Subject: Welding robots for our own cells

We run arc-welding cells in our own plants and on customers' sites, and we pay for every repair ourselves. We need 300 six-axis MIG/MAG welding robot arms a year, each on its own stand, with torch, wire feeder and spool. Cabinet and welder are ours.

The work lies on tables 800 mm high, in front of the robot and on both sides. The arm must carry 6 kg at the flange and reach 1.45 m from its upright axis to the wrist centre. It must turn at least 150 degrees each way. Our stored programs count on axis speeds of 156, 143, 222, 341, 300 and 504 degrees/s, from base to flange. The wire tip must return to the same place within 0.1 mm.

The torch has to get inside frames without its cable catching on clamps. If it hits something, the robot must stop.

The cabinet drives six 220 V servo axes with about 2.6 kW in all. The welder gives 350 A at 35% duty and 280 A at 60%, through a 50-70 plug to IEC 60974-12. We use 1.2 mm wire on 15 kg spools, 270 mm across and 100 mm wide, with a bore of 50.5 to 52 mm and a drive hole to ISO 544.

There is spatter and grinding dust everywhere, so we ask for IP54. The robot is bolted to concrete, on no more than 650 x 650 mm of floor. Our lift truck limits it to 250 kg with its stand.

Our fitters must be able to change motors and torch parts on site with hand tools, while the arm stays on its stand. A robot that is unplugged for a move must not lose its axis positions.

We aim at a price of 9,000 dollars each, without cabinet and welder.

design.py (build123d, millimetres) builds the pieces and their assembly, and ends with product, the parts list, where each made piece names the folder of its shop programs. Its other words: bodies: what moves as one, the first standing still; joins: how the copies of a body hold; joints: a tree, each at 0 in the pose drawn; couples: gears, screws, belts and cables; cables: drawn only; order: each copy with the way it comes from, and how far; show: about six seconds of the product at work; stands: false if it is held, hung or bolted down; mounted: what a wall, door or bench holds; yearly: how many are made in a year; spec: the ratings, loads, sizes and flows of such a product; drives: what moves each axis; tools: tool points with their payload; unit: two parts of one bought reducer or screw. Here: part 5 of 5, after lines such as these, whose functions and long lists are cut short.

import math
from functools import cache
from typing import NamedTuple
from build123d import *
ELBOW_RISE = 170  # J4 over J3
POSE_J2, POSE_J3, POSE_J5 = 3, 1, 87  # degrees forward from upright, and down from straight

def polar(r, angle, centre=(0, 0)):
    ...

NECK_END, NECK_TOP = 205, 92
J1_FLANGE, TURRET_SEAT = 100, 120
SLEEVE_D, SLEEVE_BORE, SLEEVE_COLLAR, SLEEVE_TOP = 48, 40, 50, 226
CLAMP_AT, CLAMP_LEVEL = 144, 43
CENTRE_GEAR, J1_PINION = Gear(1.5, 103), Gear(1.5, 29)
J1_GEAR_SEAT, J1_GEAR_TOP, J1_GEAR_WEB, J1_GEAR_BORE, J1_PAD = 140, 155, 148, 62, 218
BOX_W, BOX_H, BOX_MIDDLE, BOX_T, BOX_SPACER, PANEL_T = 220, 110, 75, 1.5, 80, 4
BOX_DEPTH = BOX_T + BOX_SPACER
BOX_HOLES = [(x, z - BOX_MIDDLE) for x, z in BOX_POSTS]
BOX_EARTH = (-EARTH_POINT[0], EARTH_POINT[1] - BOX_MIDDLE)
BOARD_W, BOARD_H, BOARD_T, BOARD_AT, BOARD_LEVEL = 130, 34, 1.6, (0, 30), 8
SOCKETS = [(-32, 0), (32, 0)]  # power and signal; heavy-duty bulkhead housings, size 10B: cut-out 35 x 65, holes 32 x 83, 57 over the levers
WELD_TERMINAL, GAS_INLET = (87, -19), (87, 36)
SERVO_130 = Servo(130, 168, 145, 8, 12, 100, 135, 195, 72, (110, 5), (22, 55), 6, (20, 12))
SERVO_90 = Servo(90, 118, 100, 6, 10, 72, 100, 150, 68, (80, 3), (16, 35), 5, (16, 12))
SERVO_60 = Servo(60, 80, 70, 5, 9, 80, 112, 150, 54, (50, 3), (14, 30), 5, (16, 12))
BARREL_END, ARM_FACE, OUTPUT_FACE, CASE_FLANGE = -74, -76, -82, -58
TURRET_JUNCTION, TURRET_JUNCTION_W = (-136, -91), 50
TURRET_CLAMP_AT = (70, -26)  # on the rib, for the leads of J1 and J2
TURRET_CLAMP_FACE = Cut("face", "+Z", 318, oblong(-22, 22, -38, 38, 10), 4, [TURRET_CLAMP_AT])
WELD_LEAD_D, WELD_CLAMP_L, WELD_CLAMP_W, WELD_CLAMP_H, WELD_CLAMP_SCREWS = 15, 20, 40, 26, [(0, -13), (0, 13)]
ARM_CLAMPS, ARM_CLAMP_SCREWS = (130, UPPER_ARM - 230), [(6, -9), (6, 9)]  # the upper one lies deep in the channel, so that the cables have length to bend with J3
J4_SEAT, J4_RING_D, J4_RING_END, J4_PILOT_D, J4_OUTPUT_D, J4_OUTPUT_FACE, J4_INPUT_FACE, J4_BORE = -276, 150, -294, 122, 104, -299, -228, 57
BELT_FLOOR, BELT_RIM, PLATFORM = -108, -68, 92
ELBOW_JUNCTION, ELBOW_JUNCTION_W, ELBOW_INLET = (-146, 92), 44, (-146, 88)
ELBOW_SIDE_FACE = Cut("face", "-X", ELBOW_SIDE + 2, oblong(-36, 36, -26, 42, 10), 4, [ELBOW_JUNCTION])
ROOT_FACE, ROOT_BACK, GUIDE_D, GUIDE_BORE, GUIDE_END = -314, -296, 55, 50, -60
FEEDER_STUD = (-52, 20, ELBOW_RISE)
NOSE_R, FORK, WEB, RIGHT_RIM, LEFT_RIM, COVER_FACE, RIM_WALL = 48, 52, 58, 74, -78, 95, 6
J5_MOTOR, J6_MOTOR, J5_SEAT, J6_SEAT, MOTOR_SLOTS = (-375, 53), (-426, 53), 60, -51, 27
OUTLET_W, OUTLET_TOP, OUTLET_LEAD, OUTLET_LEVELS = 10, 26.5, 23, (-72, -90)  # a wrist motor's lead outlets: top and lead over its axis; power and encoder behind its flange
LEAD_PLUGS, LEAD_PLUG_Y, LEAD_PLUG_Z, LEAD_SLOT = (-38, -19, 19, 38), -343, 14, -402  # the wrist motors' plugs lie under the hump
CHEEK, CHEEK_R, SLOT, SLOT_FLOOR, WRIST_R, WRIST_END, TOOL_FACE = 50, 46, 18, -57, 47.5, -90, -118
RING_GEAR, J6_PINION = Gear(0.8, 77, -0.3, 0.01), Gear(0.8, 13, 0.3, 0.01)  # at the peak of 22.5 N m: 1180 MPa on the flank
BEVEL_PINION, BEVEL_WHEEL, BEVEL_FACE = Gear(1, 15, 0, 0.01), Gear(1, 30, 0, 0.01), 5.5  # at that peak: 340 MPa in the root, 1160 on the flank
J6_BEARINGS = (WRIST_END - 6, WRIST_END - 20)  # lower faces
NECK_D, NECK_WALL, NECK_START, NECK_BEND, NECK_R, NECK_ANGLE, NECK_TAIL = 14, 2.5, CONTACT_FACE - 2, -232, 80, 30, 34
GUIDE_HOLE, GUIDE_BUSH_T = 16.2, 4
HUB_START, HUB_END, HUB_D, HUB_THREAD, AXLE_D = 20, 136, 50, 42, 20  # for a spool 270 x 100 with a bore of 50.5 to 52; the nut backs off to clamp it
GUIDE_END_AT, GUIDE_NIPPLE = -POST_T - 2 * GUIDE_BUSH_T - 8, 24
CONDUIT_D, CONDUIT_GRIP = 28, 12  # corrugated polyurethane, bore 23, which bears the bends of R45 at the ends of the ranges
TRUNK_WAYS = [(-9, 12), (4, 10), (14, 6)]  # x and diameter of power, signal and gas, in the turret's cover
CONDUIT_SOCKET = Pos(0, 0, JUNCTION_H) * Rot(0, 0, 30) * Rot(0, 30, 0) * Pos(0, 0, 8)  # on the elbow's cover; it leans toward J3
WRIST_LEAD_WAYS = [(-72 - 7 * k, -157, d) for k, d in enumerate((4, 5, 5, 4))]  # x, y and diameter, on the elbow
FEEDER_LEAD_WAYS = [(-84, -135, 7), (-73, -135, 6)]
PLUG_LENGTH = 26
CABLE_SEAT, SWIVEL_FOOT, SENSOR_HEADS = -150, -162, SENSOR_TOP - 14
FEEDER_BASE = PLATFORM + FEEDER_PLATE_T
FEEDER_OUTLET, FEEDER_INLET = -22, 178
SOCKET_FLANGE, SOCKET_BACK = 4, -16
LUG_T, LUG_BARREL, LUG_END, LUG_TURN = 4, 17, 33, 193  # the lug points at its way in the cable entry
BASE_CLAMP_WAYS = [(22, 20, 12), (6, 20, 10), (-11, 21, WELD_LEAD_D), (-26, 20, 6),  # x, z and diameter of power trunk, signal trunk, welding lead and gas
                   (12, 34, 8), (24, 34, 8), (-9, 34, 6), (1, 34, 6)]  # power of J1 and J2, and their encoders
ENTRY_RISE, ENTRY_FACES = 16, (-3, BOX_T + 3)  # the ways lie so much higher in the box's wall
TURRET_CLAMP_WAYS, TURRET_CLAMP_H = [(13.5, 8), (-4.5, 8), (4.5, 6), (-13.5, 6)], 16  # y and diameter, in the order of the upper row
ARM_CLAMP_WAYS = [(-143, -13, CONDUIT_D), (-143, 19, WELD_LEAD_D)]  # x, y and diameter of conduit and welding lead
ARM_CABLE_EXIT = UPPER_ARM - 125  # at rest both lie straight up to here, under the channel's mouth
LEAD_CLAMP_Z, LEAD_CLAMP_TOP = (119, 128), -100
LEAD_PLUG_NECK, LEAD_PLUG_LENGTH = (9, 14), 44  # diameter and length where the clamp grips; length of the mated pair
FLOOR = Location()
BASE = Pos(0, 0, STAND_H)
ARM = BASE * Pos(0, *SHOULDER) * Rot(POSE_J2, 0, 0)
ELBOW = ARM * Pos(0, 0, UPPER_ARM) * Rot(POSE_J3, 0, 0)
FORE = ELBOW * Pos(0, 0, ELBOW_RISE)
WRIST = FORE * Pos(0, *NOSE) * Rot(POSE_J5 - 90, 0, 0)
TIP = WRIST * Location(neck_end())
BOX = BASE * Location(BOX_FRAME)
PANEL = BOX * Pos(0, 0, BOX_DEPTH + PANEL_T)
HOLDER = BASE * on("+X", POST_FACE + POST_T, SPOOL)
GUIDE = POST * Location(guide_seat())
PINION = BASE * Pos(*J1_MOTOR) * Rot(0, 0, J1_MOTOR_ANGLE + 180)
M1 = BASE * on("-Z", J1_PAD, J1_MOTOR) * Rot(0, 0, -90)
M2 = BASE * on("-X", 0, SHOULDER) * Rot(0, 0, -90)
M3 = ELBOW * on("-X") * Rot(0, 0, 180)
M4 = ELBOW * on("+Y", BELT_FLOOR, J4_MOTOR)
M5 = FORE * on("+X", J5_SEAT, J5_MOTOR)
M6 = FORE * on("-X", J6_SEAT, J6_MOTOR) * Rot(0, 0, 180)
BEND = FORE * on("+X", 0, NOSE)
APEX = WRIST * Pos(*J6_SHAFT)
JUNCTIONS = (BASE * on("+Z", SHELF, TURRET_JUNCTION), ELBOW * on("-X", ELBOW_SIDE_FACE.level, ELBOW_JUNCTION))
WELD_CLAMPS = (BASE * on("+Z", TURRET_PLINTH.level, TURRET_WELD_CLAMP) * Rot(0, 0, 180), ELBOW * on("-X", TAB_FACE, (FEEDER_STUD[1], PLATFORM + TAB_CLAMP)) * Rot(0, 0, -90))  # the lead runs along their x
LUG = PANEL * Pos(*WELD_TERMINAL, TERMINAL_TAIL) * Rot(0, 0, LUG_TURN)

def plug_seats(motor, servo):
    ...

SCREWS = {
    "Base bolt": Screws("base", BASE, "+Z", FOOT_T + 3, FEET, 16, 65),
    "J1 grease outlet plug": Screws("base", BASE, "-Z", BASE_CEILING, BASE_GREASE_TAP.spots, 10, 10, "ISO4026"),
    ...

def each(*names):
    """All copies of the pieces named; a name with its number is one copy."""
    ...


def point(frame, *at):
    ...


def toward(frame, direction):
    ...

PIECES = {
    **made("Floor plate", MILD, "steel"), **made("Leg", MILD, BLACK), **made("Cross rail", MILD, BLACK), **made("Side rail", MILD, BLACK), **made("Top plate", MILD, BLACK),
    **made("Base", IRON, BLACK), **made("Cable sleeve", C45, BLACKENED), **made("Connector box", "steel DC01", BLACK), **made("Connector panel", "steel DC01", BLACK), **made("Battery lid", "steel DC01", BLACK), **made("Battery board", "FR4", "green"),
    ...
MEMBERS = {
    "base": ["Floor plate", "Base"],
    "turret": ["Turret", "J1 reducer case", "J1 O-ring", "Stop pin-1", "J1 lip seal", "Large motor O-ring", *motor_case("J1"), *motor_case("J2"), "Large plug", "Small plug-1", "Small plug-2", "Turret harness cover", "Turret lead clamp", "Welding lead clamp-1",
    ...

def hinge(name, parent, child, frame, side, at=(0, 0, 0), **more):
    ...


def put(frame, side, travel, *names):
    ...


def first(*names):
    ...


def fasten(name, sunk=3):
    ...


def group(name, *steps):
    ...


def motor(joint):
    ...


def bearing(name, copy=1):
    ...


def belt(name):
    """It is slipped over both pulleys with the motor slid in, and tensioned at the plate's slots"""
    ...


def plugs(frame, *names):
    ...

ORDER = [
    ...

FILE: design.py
    put(FLOOR, "+Z", 420, "Cross rail-1", "Cross rail-2", "Side rail-1", "Side rail-2"), put(FLOOR, "+Z", 80, "Cross rail-3", "Cross rail-4", "Side rail-3", "Side rail-4"), put(FLOOR, "+Z", 20, "Top plate"),
    put(FLOOR, "+Z", 10, "Anchor stud"), put(FLOOR, "+Z", 22, "Anchor washer"), put(FLOOR, "+Z", 20, "Anchor nut"), put(FLOOR, "+Z", 15, "Base dowel"),
    group("j1 reducer", first("J1 reducer case", "J1 reducer carrier", "J1 reducer input"), put(BASE, "+Z", 20, "J1 O-ring"), put(BASE, "+Z", 10, "Centre gear"), fasten("Centre gear screw")),
    group("turret", first("Turret"), put(BASE, "-Z", 100, "J1 lip seal"), put(BASE, "-Z", 50, "@j1 reducer"), fasten("J1 case screw"), put(BASE, "-Z", 28, "Stop pin-1"), {"put": each("J1 grease plug"), "path": [[0, 0, 30], [0, 290, 0]]}),
    group("foot", first("Base"), put(BASE, "-Z", 230, "Cable sleeve"), fasten("J1 grease outlet plug"), put(BASE, "+Z", 180, "Sump O-ring"), put(BASE, "+Z", 55, "Stop pin-2"), put(BASE, "+Z", 30, "J1 buffer"), put(BASE, "+Z", 180, "@turret"), fasten("J1 carrier screw"),
          put(BASE, "-Z", 55, "Sleeve bush-1"), put(BASE, "+Z", 20, "Sleeve bush-2"), put(BASE, "-Z", 45, "Base cable clamp"), fasten("Base clamp screw")),
    put(BASE, "+Z", 25, "@foot"), put(BASE, "+Z", 40, "Base washer"), fasten("Base bolt"), put(BASE, "-Z", 75, "Base nut washer"), put(BASE, "-Z", 75, "Base nut"),
    group("j1 motor", first(*motor("J1")), put(BASE, "-Z", 55, "J1 pinion"), put(BASE, "-Z", 10, "J1 end washer"), fasten("J1 pinion screw")),
    put(BASE, "+Z", 10, "Large motor O-ring-1"), put(BASE, "+Z", 200, "@j1 motor"), fasten("J1 motor screw"), put(BASE, "+Z", 20, "Turret harness cover"), fasten("Turret junction screw"),
    put(BASE, "+Z", 10, "Turret lead clamp"), fasten("Turret clamp screw"), put(BASE, "+Z", 10, "Welding lead clamp-1"), fasten("Turret welding clamp screw"), put(BASE, "+Z", 12, "Arm buffer-3"),
    group("j2 reducer", first("J2 reducer case", "J2 reducer carrier", "J2 reducer input"), put(BASE, "+X", 25, "J2 O-ring")),
    put(BASE, "-X", 75, "@j2 reducer"), fasten("J2 case screw"), put(BASE, "+X", 45, "Large motor O-ring-2"), put(BASE, "+X", 100, *motor("J2")), fasten("J2 motor screw"), fasten("J2 gear screw"), fasten("J2 grease plug"),
    group("upper arm", first("Upper arm"), put(ARM, "+Y", 14, "Arm buffer-1", "Arm buffer-2"), {"put": ["Arm cable clamp-1"], "path": [[130 * v for v in toward(ARM, "-Z")], [-50, 0, 0]]}, put(ARM, "+Z", 200, "Arm cable clamp-2"), fasten("Arm clamp screw"),
          put(ARM, "+X", 12, "Carrier O-ring-1", "Carrier O-ring-2"), fasten("Grease outlet plug")),
    put(ARM, "-X", 40, "@upper arm"), put(ARM, "-X", 40, "J2 output washer"), fasten("J2 output screw"),

    group("j3 reducer", first("J3 reducer case", "J3 reducer carrier", "J3 reducer input"), put(ELBOW, "+X", 25, "J3 O-ring")),
    group("j4 reducer", first("J4 reducer case", "J4 reducer output", "J4 wave generator"), put(ELBOW, "+Y", 10, "Drive sleeve"), fasten("Drive sleeve screw")),
    group("elbow", first("Elbow housing"), put(ELBOW, "-X", 75, "@j3 reducer"), fasten("J3 case screw"), put(ELBOW, "+X", 25, "Medium motor O-ring"), put(ELBOW, "+X", 60, *motor("J3")), fasten("J3 motor screw"), fasten("J3 gear screw"), fasten("J3 grease plug"),
          put(ELBOW, "-Y", 200, "@j4 reducer"), fasten("J4 case screw"), put(ELBOW, "+Y", 55, *bearing("Sleeve bearing")), put(ELBOW, "+Y", 45, "Sleeve circlip"),
          put(ELBOW, "+Y", 45, "J4 motor plate"), fasten("J4 plate screw"), put(ELBOW, "-Y", 50, *motor("J4")), fasten("J4 motor screw"),
          put(ELBOW, "+Y", 40, "J4 motor pulley"), put(ELBOW, "+Y", 15, "J4 end washer"), fasten("J4 pulley screw, thread lock"), belt("J4 belt"), put(ELBOW, "+Y", 10, "J4 belt cover"), fasten("J4 cover screw"), fasten("Belt case plug"),
          put(ELBOW, "-Z", 14, "Arm buffer-4"), put(ELBOW, "-X", 25, "Elbow harness cover"), fasten("Elbow junction screw"), put(ELBOW, "-X", 40, "Lead clamp"), fasten("Lead clamp screw"), put(ELBOW, "+X", 15, "Outlet grommet")),
    put(ELBOW, "+X", 35, "@elbow"), put(ARM, "-X", 30, "J3 output washer"), fasten("J3 output screw"),

    group("forearm", first("Forearm"), put(FORE, "+Y", 22, "Guide tube")),
    put(FORE, "-Y", 245, "@forearm"), fasten("J4 output screw"), put(FORE, "-Y", 12, "Blanking plug"),
    *[step for k in (1, 2) for step in (group(f"plugs {k}", first(f"Plug clamp-{k}"), put(FORE, "-Y", 16, f"Wrist power plug-{k}", f"Wrist encoder plug-{k}")), put(FORE, "-Z", 70, f"@plugs {k}"))], fasten("Plug clamp screw"),
    group("wrist", first("Wrist housing"), put(WRIST, "-Z", 40, "Cable bush"), put(WRIST, "-Z", 12, "J6 O-ring")),
    put(FORE, "-Y", 110, "@wrist"), put(FORE, "+X", 70, "J5 reducer case", "J5 reducer output", "J5 wave generator"), fasten("J5 case screw"), fasten("J5 output screw"), put(WRIST, "-X", 65, "Cheek plug"),
    group("eccentric", first("Eccentric sleeve"), put(WRIST, "-Z", 12, "Needle bearing-1"), put(WRIST, "+Z", 12, "Needle bearing-2")),
    put(WRIST, "-Z", 95, "@eccentric"), put(WRIST, "-Z", 20, "Keeper washer"), fasten("Keeper screw", 20), fasten("Eccentric set screw"), put(WRIST, "-X", 60, "Thrust washer-2"), put(WRIST, "-X", 60, "Bevel wheel"),
    group("j6 pinion", first("J6 pinion shaft"), put(WRIST, "+Z", 70, "Thrust washer-1")), put(WRIST, "-Z", 105, "@j6 pinion"), fasten("Bevel set screw"), fasten("J6 grease plug"),
    group("trunnion", first("Trunnion"), put(WRIST, "+X", 20, *bearing("Thin bearing")), put(WRIST, "+X", 20, *bearing("Input bearing")), put(WRIST, "+X", 12, "Bevel shim"), put(WRIST, "+X", 35, "Bevel pinion")),
    put(WRIST, "-X", 40, "@trunnion"), fasten("Trunnion screw"), put(WRIST, "-X", 18, "J6 input pulley"), fasten("J6 input set screw", 20),
    group("tool flange", first("Tool flange"), put(WRIST, "-Z", 8, "Tool dowel-1")),
    group("flange", first("Bearing housing"), put(WRIST, "+Z", 12, *bearing("Thin bearing", 2)), put(WRIST, "-Z", 12, *bearing("Thin bearing", 3)), put(WRIST, "-Z", 30, "@tool flange"), put(WRIST, "+Z", 6, "Preload shim"), put(WRIST, "+Z", 8, "Ring gear"), fasten("Ring gear screw")),
    put(WRIST, "-Z", 40, "@flange"), fasten("Housing screw"),
    *[step for joint, frame, plate in (("J5", M5, 1), ("J6", M6, 2)) for step in (
        group(f"{joint} motor", first(*motor(joint)), put(frame, "+Z", 28, f"Wrist motor plate-{plate}"), fasten(f"{joint} motor screw"), put(frame, "+Z", 22, f"{joint} motor pulley"), fasten(f"{joint} motor set screw")),
        put(frame, "+Z", 135, f"@{joint} motor"), fasten(f"{joint} plate screw"))],
    put(FORE, "+X", 25, "J5 input pulley"), fasten("J5 input set screw"), belt("J5 belt"), belt("J6 belt"),
    put(FORE, "+X", 25, "Forearm cover"), fasten("Forearm cover screw"), put(FORE, "-X", 10, "J6 belt cover"), fasten("J6 cover screw"),

    plugs(M1, "Large plug-1", "Small plug-1"), plugs(M2, "Large plug-2", "Small plug-2"), plugs(M3, "Medium plug-1", "Small plug-3"), plugs(M4, "Medium plug-2", "Small plug-4"),
    group("board", first("Battery board"), put(BOX, "+Z", 10, "Battery cell")),
    group("box", first("Connector box"), put(BOX, "-Y", 5, "Lid nut"), put(BOX, "-Z", 10, "Board standoff"), put(BOX, "+Z", 100, "Cable entry"), put(BOX, "+Z", 95, "@board"), fasten("Board screw")),
    put(BOX, "+Z", 20, "@box"), put(BOX, "+Z", 110, "Box spacer"), put(BOX, "+Z", 100, "Earth lug"), put(BOX, "+Z", 100, "Earth lock washer"), fasten("Earth screw"),
    group("panel", first("Connector panel"), put(BOX, "+Z", 30, "Welding terminal", "Gas inlet"), put(BOX, "+Z", 45, "Power socket", "Signal socket"), fasten("Socket screw"), put(BOX, "-Z", 25, "Terminal nut", "Gas inlet nut"),
          put(BOX, "-Z", 10, "Welding lug"), put(BOX, "-Z", 12, "Lug washer"), fasten("Lug screw")),
    put(BOX, "+Z", 25, "@panel"), fasten("Panel screw"), put(BOX, "+Y", 10, "Battery lid"), fasten("Lid screw"),

    group("feeder", first("Wire feeder"), put(ELBOW, "-Z", 10, "Feeder plate"), fasten("Feeder screw")),
    put(ELBOW, "+Y", 140, "@feeder"), fasten("Feeder plate screw"), put(ELBOW, "-X", 10, "Welding lead clamp-2"), fasten("Elbow welding clamp screw"),
    group("insulator", first("Insulator"), put(WRIST, "-Z", 8, "Insulator insert", "Tool dowel-2")),
    put(WRIST, "-Z", 10, "@insulator"), put(WRIST, "-Z", 12, "Insulator washer"), fasten("Insulator screw", 8),
    put(WRIST, "-Z", 16, "Collision sensor", "Sensor liner", "Sensor conductor", "Sensor swivel"), fasten("Sensor screw", 35), put(WRIST, "-Z", 36, "Sensor boot"),
    group("jacket", first("Neck jacket"), put(WRIST, "+Z", 12, "Neck ferrule")),
    group("torch", first("Torch neck"), put(WRIST, "+Z", 8, "Neck collar"), put(WRIST, "+Z", 14, "Neck dowel"),
          *({"put": [copy], "along": core} for copy, core in (("Neck sleeve-1", "Torch neck-1"), ("Nut bush-1", "Neck sleeve-1"), ("@jacket", "Neck sleeve-1"), ("Hand nut-1", "Neck jacket-1")))),
    put(WRIST, "-Z", 18, "@torch"), fasten("Nut lock screw"), put(TIP, "+Z", 16, "Gas diffuser"), put(TIP, "+Z", 10, "Contact tip"),
    group("nozzle", first("Nozzle"), put(TIP, "-Z", 18, "Nozzle bush")), put(TIP, "+Z", 60, "@nozzle"),
    group("axle", first("Axle spacer"), put(HOLDER, "+Z", 10, "Spool hood"), fasten("Hood screw"), put(HOLDER, "+Z", 100, "Spool axle")),
    group("holder", first("Spool post"), put(GUIDE, "+Z", 8, "Guide bush-1"), put(GUIDE, "-Z", 8, "Guide bush-2"), put(GUIDE, "+Z", 28, "Wire guide"), put(GUIDE, "-Z", 14, "Guide nut"), put(HOLDER, "+Z", 125, "@axle"), fasten("Axle screw")),
    group("hub", first("Spool hub"), put(HOLDER, "+Z", 120, "Spool drive pin")),
    put(HOLDER, "+Z", 20, "@holder"), fasten("Post screw, thread lock"), put(HOLDER, "+Z", 120, "Friction washer"), put(HOLDER, "+Z", 120, "@hub"),
    *(put(HOLDER, "+Z", 45, name) for name in ("Brake washer", "Brake spring", "Spool end washer", "Brake nut", "Spool nut")),
]


def cable(d, *legs, finish="black rubber"):
    """A leg is a body, its frame and points; a point may name its heading, else it heads from the one before to the next."""
    stations = [(body, frame, at) for body, frame, *points in legs for at in points]
    places = [Vector(point(frame, *at[:3])) for _, frame, at in stations]
    heading = lambda k: toward(FLOOR, (places[k] - places[k - 1]).normalized() + (places[k + 1] - places[k]).normalized())
    return {"d": d, "finish": finish, "through": [[body, point(frame, *at[:3]), toward(frame, at[3]) if len(at) > 3 else heading(k)] for k, (body, frame, at) in enumerate(stations)]}


def into_plug(body, motor, servo, which):
    return body, plug_seats(motor, servo)[which], (0, 0, PLUG_LENGTH, "-Z")


def from_panel(x, z):
    return x, PANEL_BACK, z, "-Y"


def through_base(k, x, y, level):
    """Through the entry and the clamp, under the deck and up the sleeve, where the cable twists with J1."""
    u, z, d = BASE_CLAMP_WAYS[k]
    dip = [(u, 72, level, "-Y")] if z > 30 else []  # the upper row ducks under the carrier's screws
    return (("base", BASE, *((u, NECK_END + face, z + ENTRY_RISE, "-Y") for face in ENTRY_FACES[::-1]), (u, CLAMP_AT + 10, z, "-Y"), (u, CLAMP_AT - 10, z, "-Y"), *dip,
             (x, y + 3.1 * d, level, "-Y"), (x, y, level + 3.1 * d, "+Z")), ("turret", BASE, (x, y, SLEEVE_TOP, "+Z")))


def into_conduit(k, x, z):
    """Along the shelf, through the cover's wall, and into the conduit's mouth at this place."""
    u, d = TRUNK_WAYS[k]
    return "turret", JUNCTIONS[0], (u, TURRET_JUNCTION_W / 2, d / 2, "-Y"), (x, CONDUIT_MOUTH, CONDUIT_D / 2 + z, "-Y")


def through_weld_clamp(body, k):
    return body, WELD_CLAMPS[k], *((side * WELD_CLAMP_L / 2, 0, WELD_CLAMP_H / 2, "+X") for side in (-1, 1))


def over_rib(k):
    return [(TURRET_CLAMP_AT[0] + x, TURRET_CLAMP_AT[1] + TURRET_CLAMP_WAYS[k][0], TURRET_CLAMP_FACE.level + TURRET_CLAMP_H / 2, "+X") for x in (-8, 8)]


def through_arm(way_through):
    return [(*way_through[:2], z, "+Z") for z in (ARM_CLAMPS[0] - 15, ARM_CLAMPS[1] + 15, ARM_CABLE_EXIT)]


def from_conduit(x, y):
    """Out of the conduit's mouth, under the elbow's cover."""
    return "elbow", CONDUIT_END, (x, y, 0, "-Z")


def through_clamp(way_through):
    return [(*way_through[:2], z, "+Z") for z in LEAD_CLAMP_Z]


def wrist_lead(k, *start):
    """From the conduit through the guide tube, above the torch cable, to its plug; the four leads lie side by side."""
    x, z = polar(18.5, 135 - 30 * k)
    return cable(WRIST_LEAD_WAYS[k][2], from_conduit(*start),
                 ("elbow", ELBOW, *through_clamp(WRIST_LEAD_WAYS[k]), (-72 - 7 * k, -118, 174 + 3 * k), (-71 - 7 * k, -66, ELBOW_RISE + 18 + 3 * k, "+Y"), (-42, -40 + 6 * k, ELBOW_RISE + 20 + 2 * k, "+X"), (x, GUIDE_END - 6, ELBOW_RISE + z, "-Y")),
                 ("forearm", FORE, (x, ROOT_FACE + 2, z, "-Y"), (LEAD_PLUGS[k], LEAD_PLUG_Y, LEAD_PLUG_Z, "-Y")))

def motor_lead(k, motor, which):
    """A wrist motor's own short lead: from its plug straight up between the two motors, and over the motor's edge to its outlet."""
    gap, level, bend = (J6_MOTOR[0] - J5_MOTOR[0]) / 2, OUTLET_LEVELS[which], 16
    return cable(WRIST_LEAD_WAYS[k][2], ("forearm", FORE, (LEAD_PLUGS[k], LEAD_PLUG_Y - LEAD_PLUG_LENGTH, LEAD_PLUG_Z, "-Y"), (LEAD_PLUGS[k], LEAD_SLOT, LEAD_PLUG_Z + 15.5, "+Z")),
                 ("forearm", motor, (gap, OUTLET_LEAD - bend, level, "+Y"), (gap + bend, OUTLET_LEAD, level, "+X"), (0, OUTLET_LEAD, level, "+X")))


def into_elbow(y, z):
    return ELBOW_SIDE_FACE.level + 4, ELBOW_INLET[0] + y, ELBOW_INLET[1] + z


PANEL_BACK = NECK_END + BOX_DEPTH + PANEL_T + SOCKET_BACK
CONDUIT_MOUTH, CONDUIT_END = CONDUIT_GRIP - TURRET_JUNCTION_W / 2, JUNCTIONS[1] * CONDUIT_SOCKET
BOARD_OUTLETS = [(x + dx, 0) for x in (-48, 45.5) for dx in (0, 2.5)]  # the pins of the battery board's two plugs, minus and plus

# Each trunk is a screened sleeve of thin-walled cores, earthed at its socket, so the encoders' pairs never lie on a motor's phases. The points show each cable at rest; its loops are long enough for the whole ranges.
# Rails. All sources, drives and the safety relay are in the cabinet or the welder, whose cables end at the connector panel.
#   Motors, 3 x 220 V from six servo drives. J1, J2 8.6 A (26 peak): 40 A poles of the power socket, and a lead of 1.5 mm2 each.
#     J3 4.5 A (13.5) on two 10 A poles a phase, J4 2.8 A (8.4), J5, J6 1 A (3) on one: power trunk, arm conduit and power leads, 1 to 0.5 mm2.
#   Brakes, 24 V 3 A from one relay output of each drive: a pair in each power lead, on six poles and two returns. The stop buttons on cabinet and pendant cut drives and brakes through the safety relay.
#   Encoders, 5 V 1 A and RS-485 from the drives: signal socket, then own leads to J1 and J2, and signal trunk, arm conduit and encoder leads to the others. Their turn counters: 3.6 V 0.3 mA from the battery board.
#   Feeder motor and gas valve, 24 V 4 A from the welder: signal trunk, arm conduit, feeder lead. Collision sensor, 24 V 20 mA to the safety relay: a pair in the torch cable.
#   Earth: from the power socket to the base's earth screw, and by a core in each power lead to each motor and the link that carries it.
#   Welding current, 36 V, 280 A at 60% duty and 350 A at 35%: welding terminal, lug, 70 mm2 lead (217 A rms; it bears 250 in a bundle), feeder, torch cable, the sensor's swivel and conductor, neck, contact tip; it returns through the work.
#     The wire is live too, and touches only the acetal hub, the bushed guide and its plastic-sheathed conduit.
CABLES = [
    # power trunk, signal trunk and gas hose
    cable(12, ("base", BASE, from_panel(23, 49)), *through_base(0, 12, -4.5, 7), ("turret", BASE, (-29, -4, 285), (-110, -9, 281)), into_conduit(0, -5, -2)),
    cable(10, ("base", BASE, from_panel(-20, 49), (-17, 259, 48)), *through_base(1, 1, -12.5, 5.5), ("turret", BASE, (-30, -11, 273), (-105, -19, 271)), into_conduit(1, 5.5, 2)),
    cable(6, ("base", BASE, from_panel(-GAS_INLET[0], BOX_MIDDLE + GAS_INLET[1]), (-71, 247, 98), (-34, 237, 47)), *through_base(3, -11.5, 9.5, 26),
          ("turret", BASE, (-29, 9, 281), (-70, -2, 300), (-106, -24, 282)), into_conduit(2, 4.5, -7)),
    # welding lead, clamped on base, turret, upper arm and elbow; at J3 it swings between the arm's hub and the conduit
    cable(WELD_LEAD_D, ("base", LUG, (LUG_END, 0, -LUG_T, "+X")), *through_base(2, -10.5, -4, 8), ("turret", BASE, (-55, -1, 270, "-X")), through_weld_clamp("turret", 0),
          ("turret", BASE, (-177, 4, 226), (-190, -11, 182), (-179, -49, 162), (-170, -88, 181), (-210, -133, 329)), ("upper arm", ARM, (-173, 21, 21), (-158, 19, 57), *through_arm(ARM_CLAMP_WAYS[1])),
          ("elbow", ELBOW, (-134, 35, -50), (-128, 46, 12)), through_weld_clamp("elbow", 1), ("elbow", ELBOW, (-88, *FEEDER_STUD[1:], "+X"), (*FEEDER_STUD, "+X"))),
    # J1 and J2: power with brake, and encoder
    cable(8, ("base", BASE, from_panel(24, 70)), *through_base(4, 6, 10, 23.5), ("turret", BASE, (3, 14, 290, "+Z"), *over_rib(0), (106, 18, 330, "+Y"), (100, 64, 335, "+Y")), into_plug("turret", M1, SERVO_130, 0)),
    cable(8, ("base", BASE, from_panel(36, 70)), *through_base(5, 13, 6, 20.5), ("turret", BASE, (12, 6, 270, "+Z"), *over_rib(1), (116, -36, 360, "+Z")), into_plug("turret", M2, SERVO_130, 0)),
    cable(6, ("base", BASE, from_panel(-30, 74)), *through_base(6, -5.5, 13, 24), ("turret", BASE, (-6, 12, 296, "+Z"), *over_rib(2), (104, -16, 352), (80, 40, 380)), into_plug("turret", M1, SERVO_130, 1)),
    cable(6, ("base", BASE, from_panel(-20, 74)), *through_base(7, -0.5, 4.5, 20.5), ("turret", BASE, (2, 6, 266, "+Z"), (14, -12, 304), *over_rib(3), (140, -46, 334), (165, -66, 372)), into_plug("turret", M2, SERVO_130, 1)),
    # arm conduit: J3 to J6, feeder and gas
    cable(CONDUIT_D, ("turret", JUNCTIONS[0], *((0, CONDUIT_MOUTH - y, CONDUIT_D / 2, "-Y") for y in (0, CONDUIT_GRIP))), ("turret", BASE, (-146, -189, 295)),
          ("upper arm", ARM, (-157, -52, -30), (-147, -20, 73), *through_arm(ARM_CLAMP_WAYS[0])),
          ("elbow", ELBOW, (-158, -8, -54), (-185, -33, 19), (-177, -86, 65)), ("elbow", CONDUIT_END, (0, 0, CONDUIT_GRIP, "-Z"), (0, 0, 0, "-Z"))),
    # J3 and J4, through the elbow
    cable(8, from_conduit(6, 6), ("elbow", ELBOW, into_elbow(6, -8), (-20, -116, 80), (20, -93, 77), (60, -76, 80), (85, -22, 103)), into_plug("elbow", M3, SERVO_90, 0)),
    cable(6, from_conduit(0, 9), ("elbow", ELBOW, into_elbow(-7, -9), (-20, -127, 77), (20, -105, 71), (92, -84, 72), (122, -48, 84), (125, -15, 86)), into_plug("elbow", M3, SERVO_90, 1)),
    cable(6, from_conduit(4, 0), ("elbow", ELBOW, into_elbow(4, 9), (-20, -118, 92), (20, -96, 90), (80, -106, 92), (116, -160, 86), (118, -192, 89)), into_plug("elbow", M4, SERVO_60, 0)),
    cable(5, from_conduit(-5, 9), ("elbow", ELBOW, into_elbow(-8, 8), (-20, -128, 89), (20, -108, 84), (70, -120, 82), (106, -180, 78), (117, -222, 88)), into_plug("elbow", M4, SERVO_60, 1)),
    # J5 and J6: encoder and power of one, power and encoder of the other
    wrist_lead(0, 0, 4), wrist_lead(1, -5, 4), wrist_lead(2, -1, -2), wrist_lead(3, -6, -1),
    motor_lead(0, M5, 1), motor_lead(1, M5, 0), motor_lead(2, M6, 0), motor_lead(3, M6, 1),
    # feeder lead and gas
    cable(7, from_conduit(6, -6), ("elbow", ELBOW, *through_clamp(FEEDER_LEAD_WAYS[0]), (-93, -111, 151, "+Y"), (-94, 32, 128, "+Y"), (-64, 62, FEEDER_BASE + 30, "+X"))),
    cable(6, from_conduit(10, 0), ("elbow", ELBOW, *through_clamp(FEEDER_LEAD_WAYS[1]), (-78, -113, 149, "+Y"), (-76, -4, 124, "+Y"), (-44, 27, 124, "+X"))),
    # torch cable: current, gas, wire liner and the sensor's pair; it ends at the swivel, so only J4 twists it, by 200 degrees a metre
    cable(24, ("elbow", FORE, (0, FEEDER_OUTLET, 0, "-Y")), ("forearm", FORE, (0, ROOT_FACE, -2, "-Y"), (0, -440, 2, "-Y"), (0, -592, 48, "-Y")), ("wrist", WRIST, (0, -10, -18, "-Z"), (0, -3, -66, "-Z"), (0, 0, CABLE_SEAT, "-Z"))),
    # the wire liner's end, through sensor and neck to the contact tip
    cable(4, ("flange", WRIST, (0, 0, CABLE_SEAT, "-Z"), (0, 0, NECK_BEND, "-Z")), ("flange", TIP, (0, 0, -NECK_TAIL, "+Z"), (0, 0, 25, "+Z")), finish="steel"),
    # wire conduit
    cable(6, ("turret", GUIDE, (0, 0, GUIDE_BUSH_T + GUIDE_NIPPLE, "+Z")), ("turret", BASE, (236, 322, 546), (264, 352, 570), (286, 358, 520), (270, 350, 442), (237, 335, 378), (165, 315, 324), (75, 305, 291), (-20, 298, 282), (-110, 290, 325), (-170, 285, 484)),
          ("upper arm", BASE, (-135, 258, 775)), ("elbow", ELBOW, (-14, 352, 70), (0, 290, 168), (0, FEEDER_INLET, ELBOW_RISE, "-Y"))),
    # the base's earth wire, the panel's bonding lead, and the battery's wires
    cable(4, ("base", PANEL, (-44, -26, SOCKET_BACK, "-Z")), ("base", BOX, (-80, -24, 38), (-88, -19, 14), (BOX_EARTH[0] - 16, BOX_EARTH[1], BOX_T + 2.75, (1, 0, -0.7))), finish="green and yellow plastic"),
    cable(5, ("base", PANEL, (SOCKETS[0][0] - 21.5, 30, 8, "-X"), (-100, 50, 16), (-127, 28, 24), (-108, -10, 22), (*BOX_HOLES[2], 2.5, (1, -0.5, -0.5)))),
    *[cable(1.6, ("base", BOX * Pos(*BOARD_AT), (x, y, BOARD_LEVEL + BOARD_T, "+Z"), (x, y, 24, "+Z")), ("base", PANEL, (SOCKETS[1][0] - 9 + 6 * k, 24, SOCKET_BACK, "+Z")), finish="red plastic" if k % 2 else "black plastic")
      for k, (x, y) in enumerate(BOARD_OUTLETS)],
]

product = {
    "name": "Six-axis welding robot arm",
    "yearly": 300,
    "pieces": PIECES,
    "bodies": {body: each(*names, *(name for name, s in SCREWS.items() if s.body == body)) for body, names in MEMBERS.items()},
    "joins": [
        *([leg, plate, "weld"] for leg in each("Leg") for plate in ("Floor plate-1", "Top plate-1")),  # MAG fillet welds
        *([f"Cross rail-{k}", f"Leg-{leg}", "weld"] for k in (1, 2, 3, 4) for leg in ((3, 4) if k % 2 else (1, 2))),
        *([f"Side rail-{k}", f"Leg-{leg}", "weld"] for k in (1, 2, 3, 4) for leg in ((2, 3) if k % 2 else (1, 4))),
        *([dowel, "Top plate-1", "press"] for dowel in each("Base dowel")), *([post, "Connector box-1", "press"] for post in each("Board standoff", "Lid nut")),
        *([*each(a), *each(b), "press"] for a, b in (
            ("Cable sleeve", "Base"), ("Sleeve bush-1", "Cable sleeve"), ("Sleeve bush-2", "Cable sleeve"), ("J1 lip seal", "Turret"), ("Guide tube", "Forearm"), ("Cable bush", "Wrist housing"), ("Stop pin-1", "Turret"), ("Stop pin-2", "Base"), ("J1 buffer", "Stop pin-2"),
            ("Tool dowel-1", "Tool flange"), ("Tool dowel-2", "Insulator"), ("Neck dowel", "Neck collar"), ("Sensor boot", "Collision sensor"), ("Spool drive pin", "Spool hub"), ("Battery cell", "Battery board"),
            ("Sleeve bearing inner", "Drive sleeve"), ("Thin bearing inner-1", "Trunnion"), ("Thin bearing outer-2", "Bearing housing"), ("Thin bearing outer-3", "Bearing housing"),
            ("Input bearing outer", "Trunnion"), ("Needle bearing-1", "Eccentric sleeve"), ("Needle bearing-2", "Eccentric sleeve"))),
        ["Cheek plug-1", "Wrist housing-1", "glue"],  # retaining compound, which also seals it
        *([f"Wrist {use} plug-{k}", f"Plug clamp-{k}", "clamp"] for use in ("power", "encoder") for k in (1, 2)),
        ["Neck collar-1", "Torch neck-1", "solder"],  # silver brazed with a flame, not in a furnace
        ["Neck ferrule-1", "Neck jacket-1", "weld"],  # TIG, round the jacket's end, before it goes over the sleeve
        ["Blanking plug-1", "Forearm-1", "snap"], ["Outlet grommet-1", "Elbow housing-1", "snap"], ["Cable entry-1", "Connector box-1", "snap"],
    ],
    "joints": [
        # The ranges are the controller's limits. J1, J2 and J3 meet a buffer 2 or 3 degrees beyond each of them.
        hinge("j1", "base", "turret", BASE, "+Z", (0, 0, J1_FLANGE), range=[-165, 165]),
        hinge("j2", "turret", "upper arm", ARM, "+X", (CASE_FLANGE, 0, 0), range=[-70 - POSE_J2, 95 - POSE_J2]),
        hinge("j3", "upper arm", "elbow", ELBOW, "+X", (CASE_FLANGE, 0, 0), range=[-80 - POSE_J3, 80 - POSE_J3]),
        hinge("j4", "elbow", "forearm", FORE, "-Y", (0, J4_SEAT, 0), range=[-155, 155]),
        hinge("j5", "forearm", "wrist", WRIST, "+X", range=[-120 - POSE_J5, 130 - POSE_J5]),
        hinge("j6", "wrist", "flange", WRIST, "-Z", (0, 0, J6_BEARINGS[0]), range=[-360, 360]),
        hinge("j1 input", "turret", "j1 input", BASE, "+Z", (0, 0, TURRET_SEAT)), hinge("j1 motor", "turret", "j1 motor", PINION, "+Z", (0, 0, J1_PAD)),
        hinge("j2 motor", "turret", "j2 motor", M2, "-Z"), hinge("j3 motor", "elbow", "j3 motor", M3, "-Z"),
        hinge("j4 input", "elbow", "j4 input", FORE, "-Y", (0, BELT_FLOOR, 0)), hinge("j4 motor", "elbow", "j4 motor", M4, "-Z"),
        hinge("j5 input", "forearm", "j5 input", BEND, "+Z", (0, 0, J5_SEAT)), hinge("j5 motor", "forearm", "j5 motor", M5, "+Z"),
        hinge("j6 pinion", "wrist", "j6 pinion", APEX, "-Z", (0, 0, -50)), hinge("j6 input", "wrist", "j6 input", WRIST, "+X", (-WEB, 0, 0)), hinge("j6 motor", "forearm", "j6 motor", M6, "-Z"),
        hinge("swivel", "flange", "swivel", WRIST, "-Z", (0, 0, SWIVEL_FOOT + 5)),
        hinge("spool", "turret", "spool", HOLDER, "+Z", (0, 0, HUB_START), holds_by=["Friction washer-1", "Spool hub-1"]),
    ],
    "couples": [
        {"follows": "j1 input", "drive": "j1", "ratio": -32.5, "between": each("J1 reducer input", "J1 reducer carrier"), "unit": True},
        {"follows": "j1 motor", "drive": "j1 input", "ratio": -CENTRE_GEAR.teeth / J1_PINION.teeth, "between": each("J1 pinion", "Centre gear")},
        {"follows": "j2 motor", "drive": "j2", "ratio": 126, "between": each("J2 reducer input", "J2 reducer carrier"), "unit": True},
        {"follows": "j3 motor", "drive": "j3", "ratio": -81, "between": each("J3 reducer input", "J3 reducer carrier"), "unit": True},
        {"follows": "j4 input", "drive": "j4", "ratio": -30, "between": each("J4 wave generator", "J4 reducer output"), "unit": True},
        {"follows": "j4 motor", "drive": "j4 input", "between": each("J4 motor pulley", "Drive sleeve"), "belt": "J4 belt-1"},
        {"follows": "j5 input", "drive": "j5", "ratio": -50, "between": each("J5 wave generator", "J5 reducer output"), "unit": True},
        {"follows": "j5 motor", "drive": "j5 input", "between": each("J5 motor pulley", "J5 input pulley"), "belt": "J5 belt-1"},
        {"follows": "j6 pinion", "drive": "j6", "ratio": -RING_GEAR.teeth / J6_PINION.teeth, "between": each("J6 pinion shaft", "Ring gear")},
        # The bevel pinion lies on the J5 axis, so it also turns once for each turn of J5
        {"follows": "j6 input", "drive": "j6 pinion", "ratio": BEVEL_WHEEL.teeth / BEVEL_PINION.teeth, "between": each("Bevel pinion", "Bevel wheel")},
        {"follows": "j6 motor", "drive": "j6 input", "between": each("J6 motor pulley", "J6 input pulley"), "belt": "J6 belt-1"},
    ],
    "drives": [{"joint": joint.lower(), "by": each(f"{joint} motor stator", f"{joint} motor rotor"), "rated": rated, "peak": peak, "speed": speed, "brake": True, **({"with": "j5"} if joint == "J6" else {})}
               for joint, rated, peak, speed in (("J1", 440, 1200, 156), ("J2", 412, 1029, 143), ("J3", 160, 460, 222), ("J4", 30, 48, 341), ("J5", 13, 34, 300), ("J6", 8, 22.5, 504))],
    "tools": [{"on": "Tool flange-1", "at": point(WRIST, 0, 0, TOOL_FACE), "payload_kg": 6}],
    "cables": CABLES,
    "order": ORDER,
    "show": [
        {"move": {"j1": -50, "j2": 28, "j3": 12, "j5": -48}, "seconds": 1.2},
        {"move": {"j1": -35, "j2": 38, "j3": 16, "j4": 35, "j5": -60, "j6": -70}, "seconds": 0.7},
        {"move": {"j1": 35, "j2": 38, "j3": 16, "j4": -35, "j5": -60, "j6": 70}, "seconds": 2.2, "steady": True},
        {"move": {"j1": 60, "j2": -15, "j3": -25, "j4": -100, "j5": -130, "j6": 200}, "seconds": 1.1},
        {"move": {"j1": 0, "j2": 0, "j3": 0, "j4": 0, "j5": 0, "j6": 0}, "seconds": 1.1},
    ],
    "stands": False,
    "mounted": each("Floor plate", "Anchor stud"),
    # IP54 holds for motors, reducers and connector box; the cable ways and belt covers only keep out fingers and spatter
    "spec": {"grams": 212000, "volts": 220, "watts": 2600, "ip": 54,
             "flows": [{"of": "argon", "bar": 0.1, "in": point(WRIST, 0, 0, CABLE_SEAT - 3), "out": point(TIP, 4.6, 0, 57), "bore": 1.4}]},
}
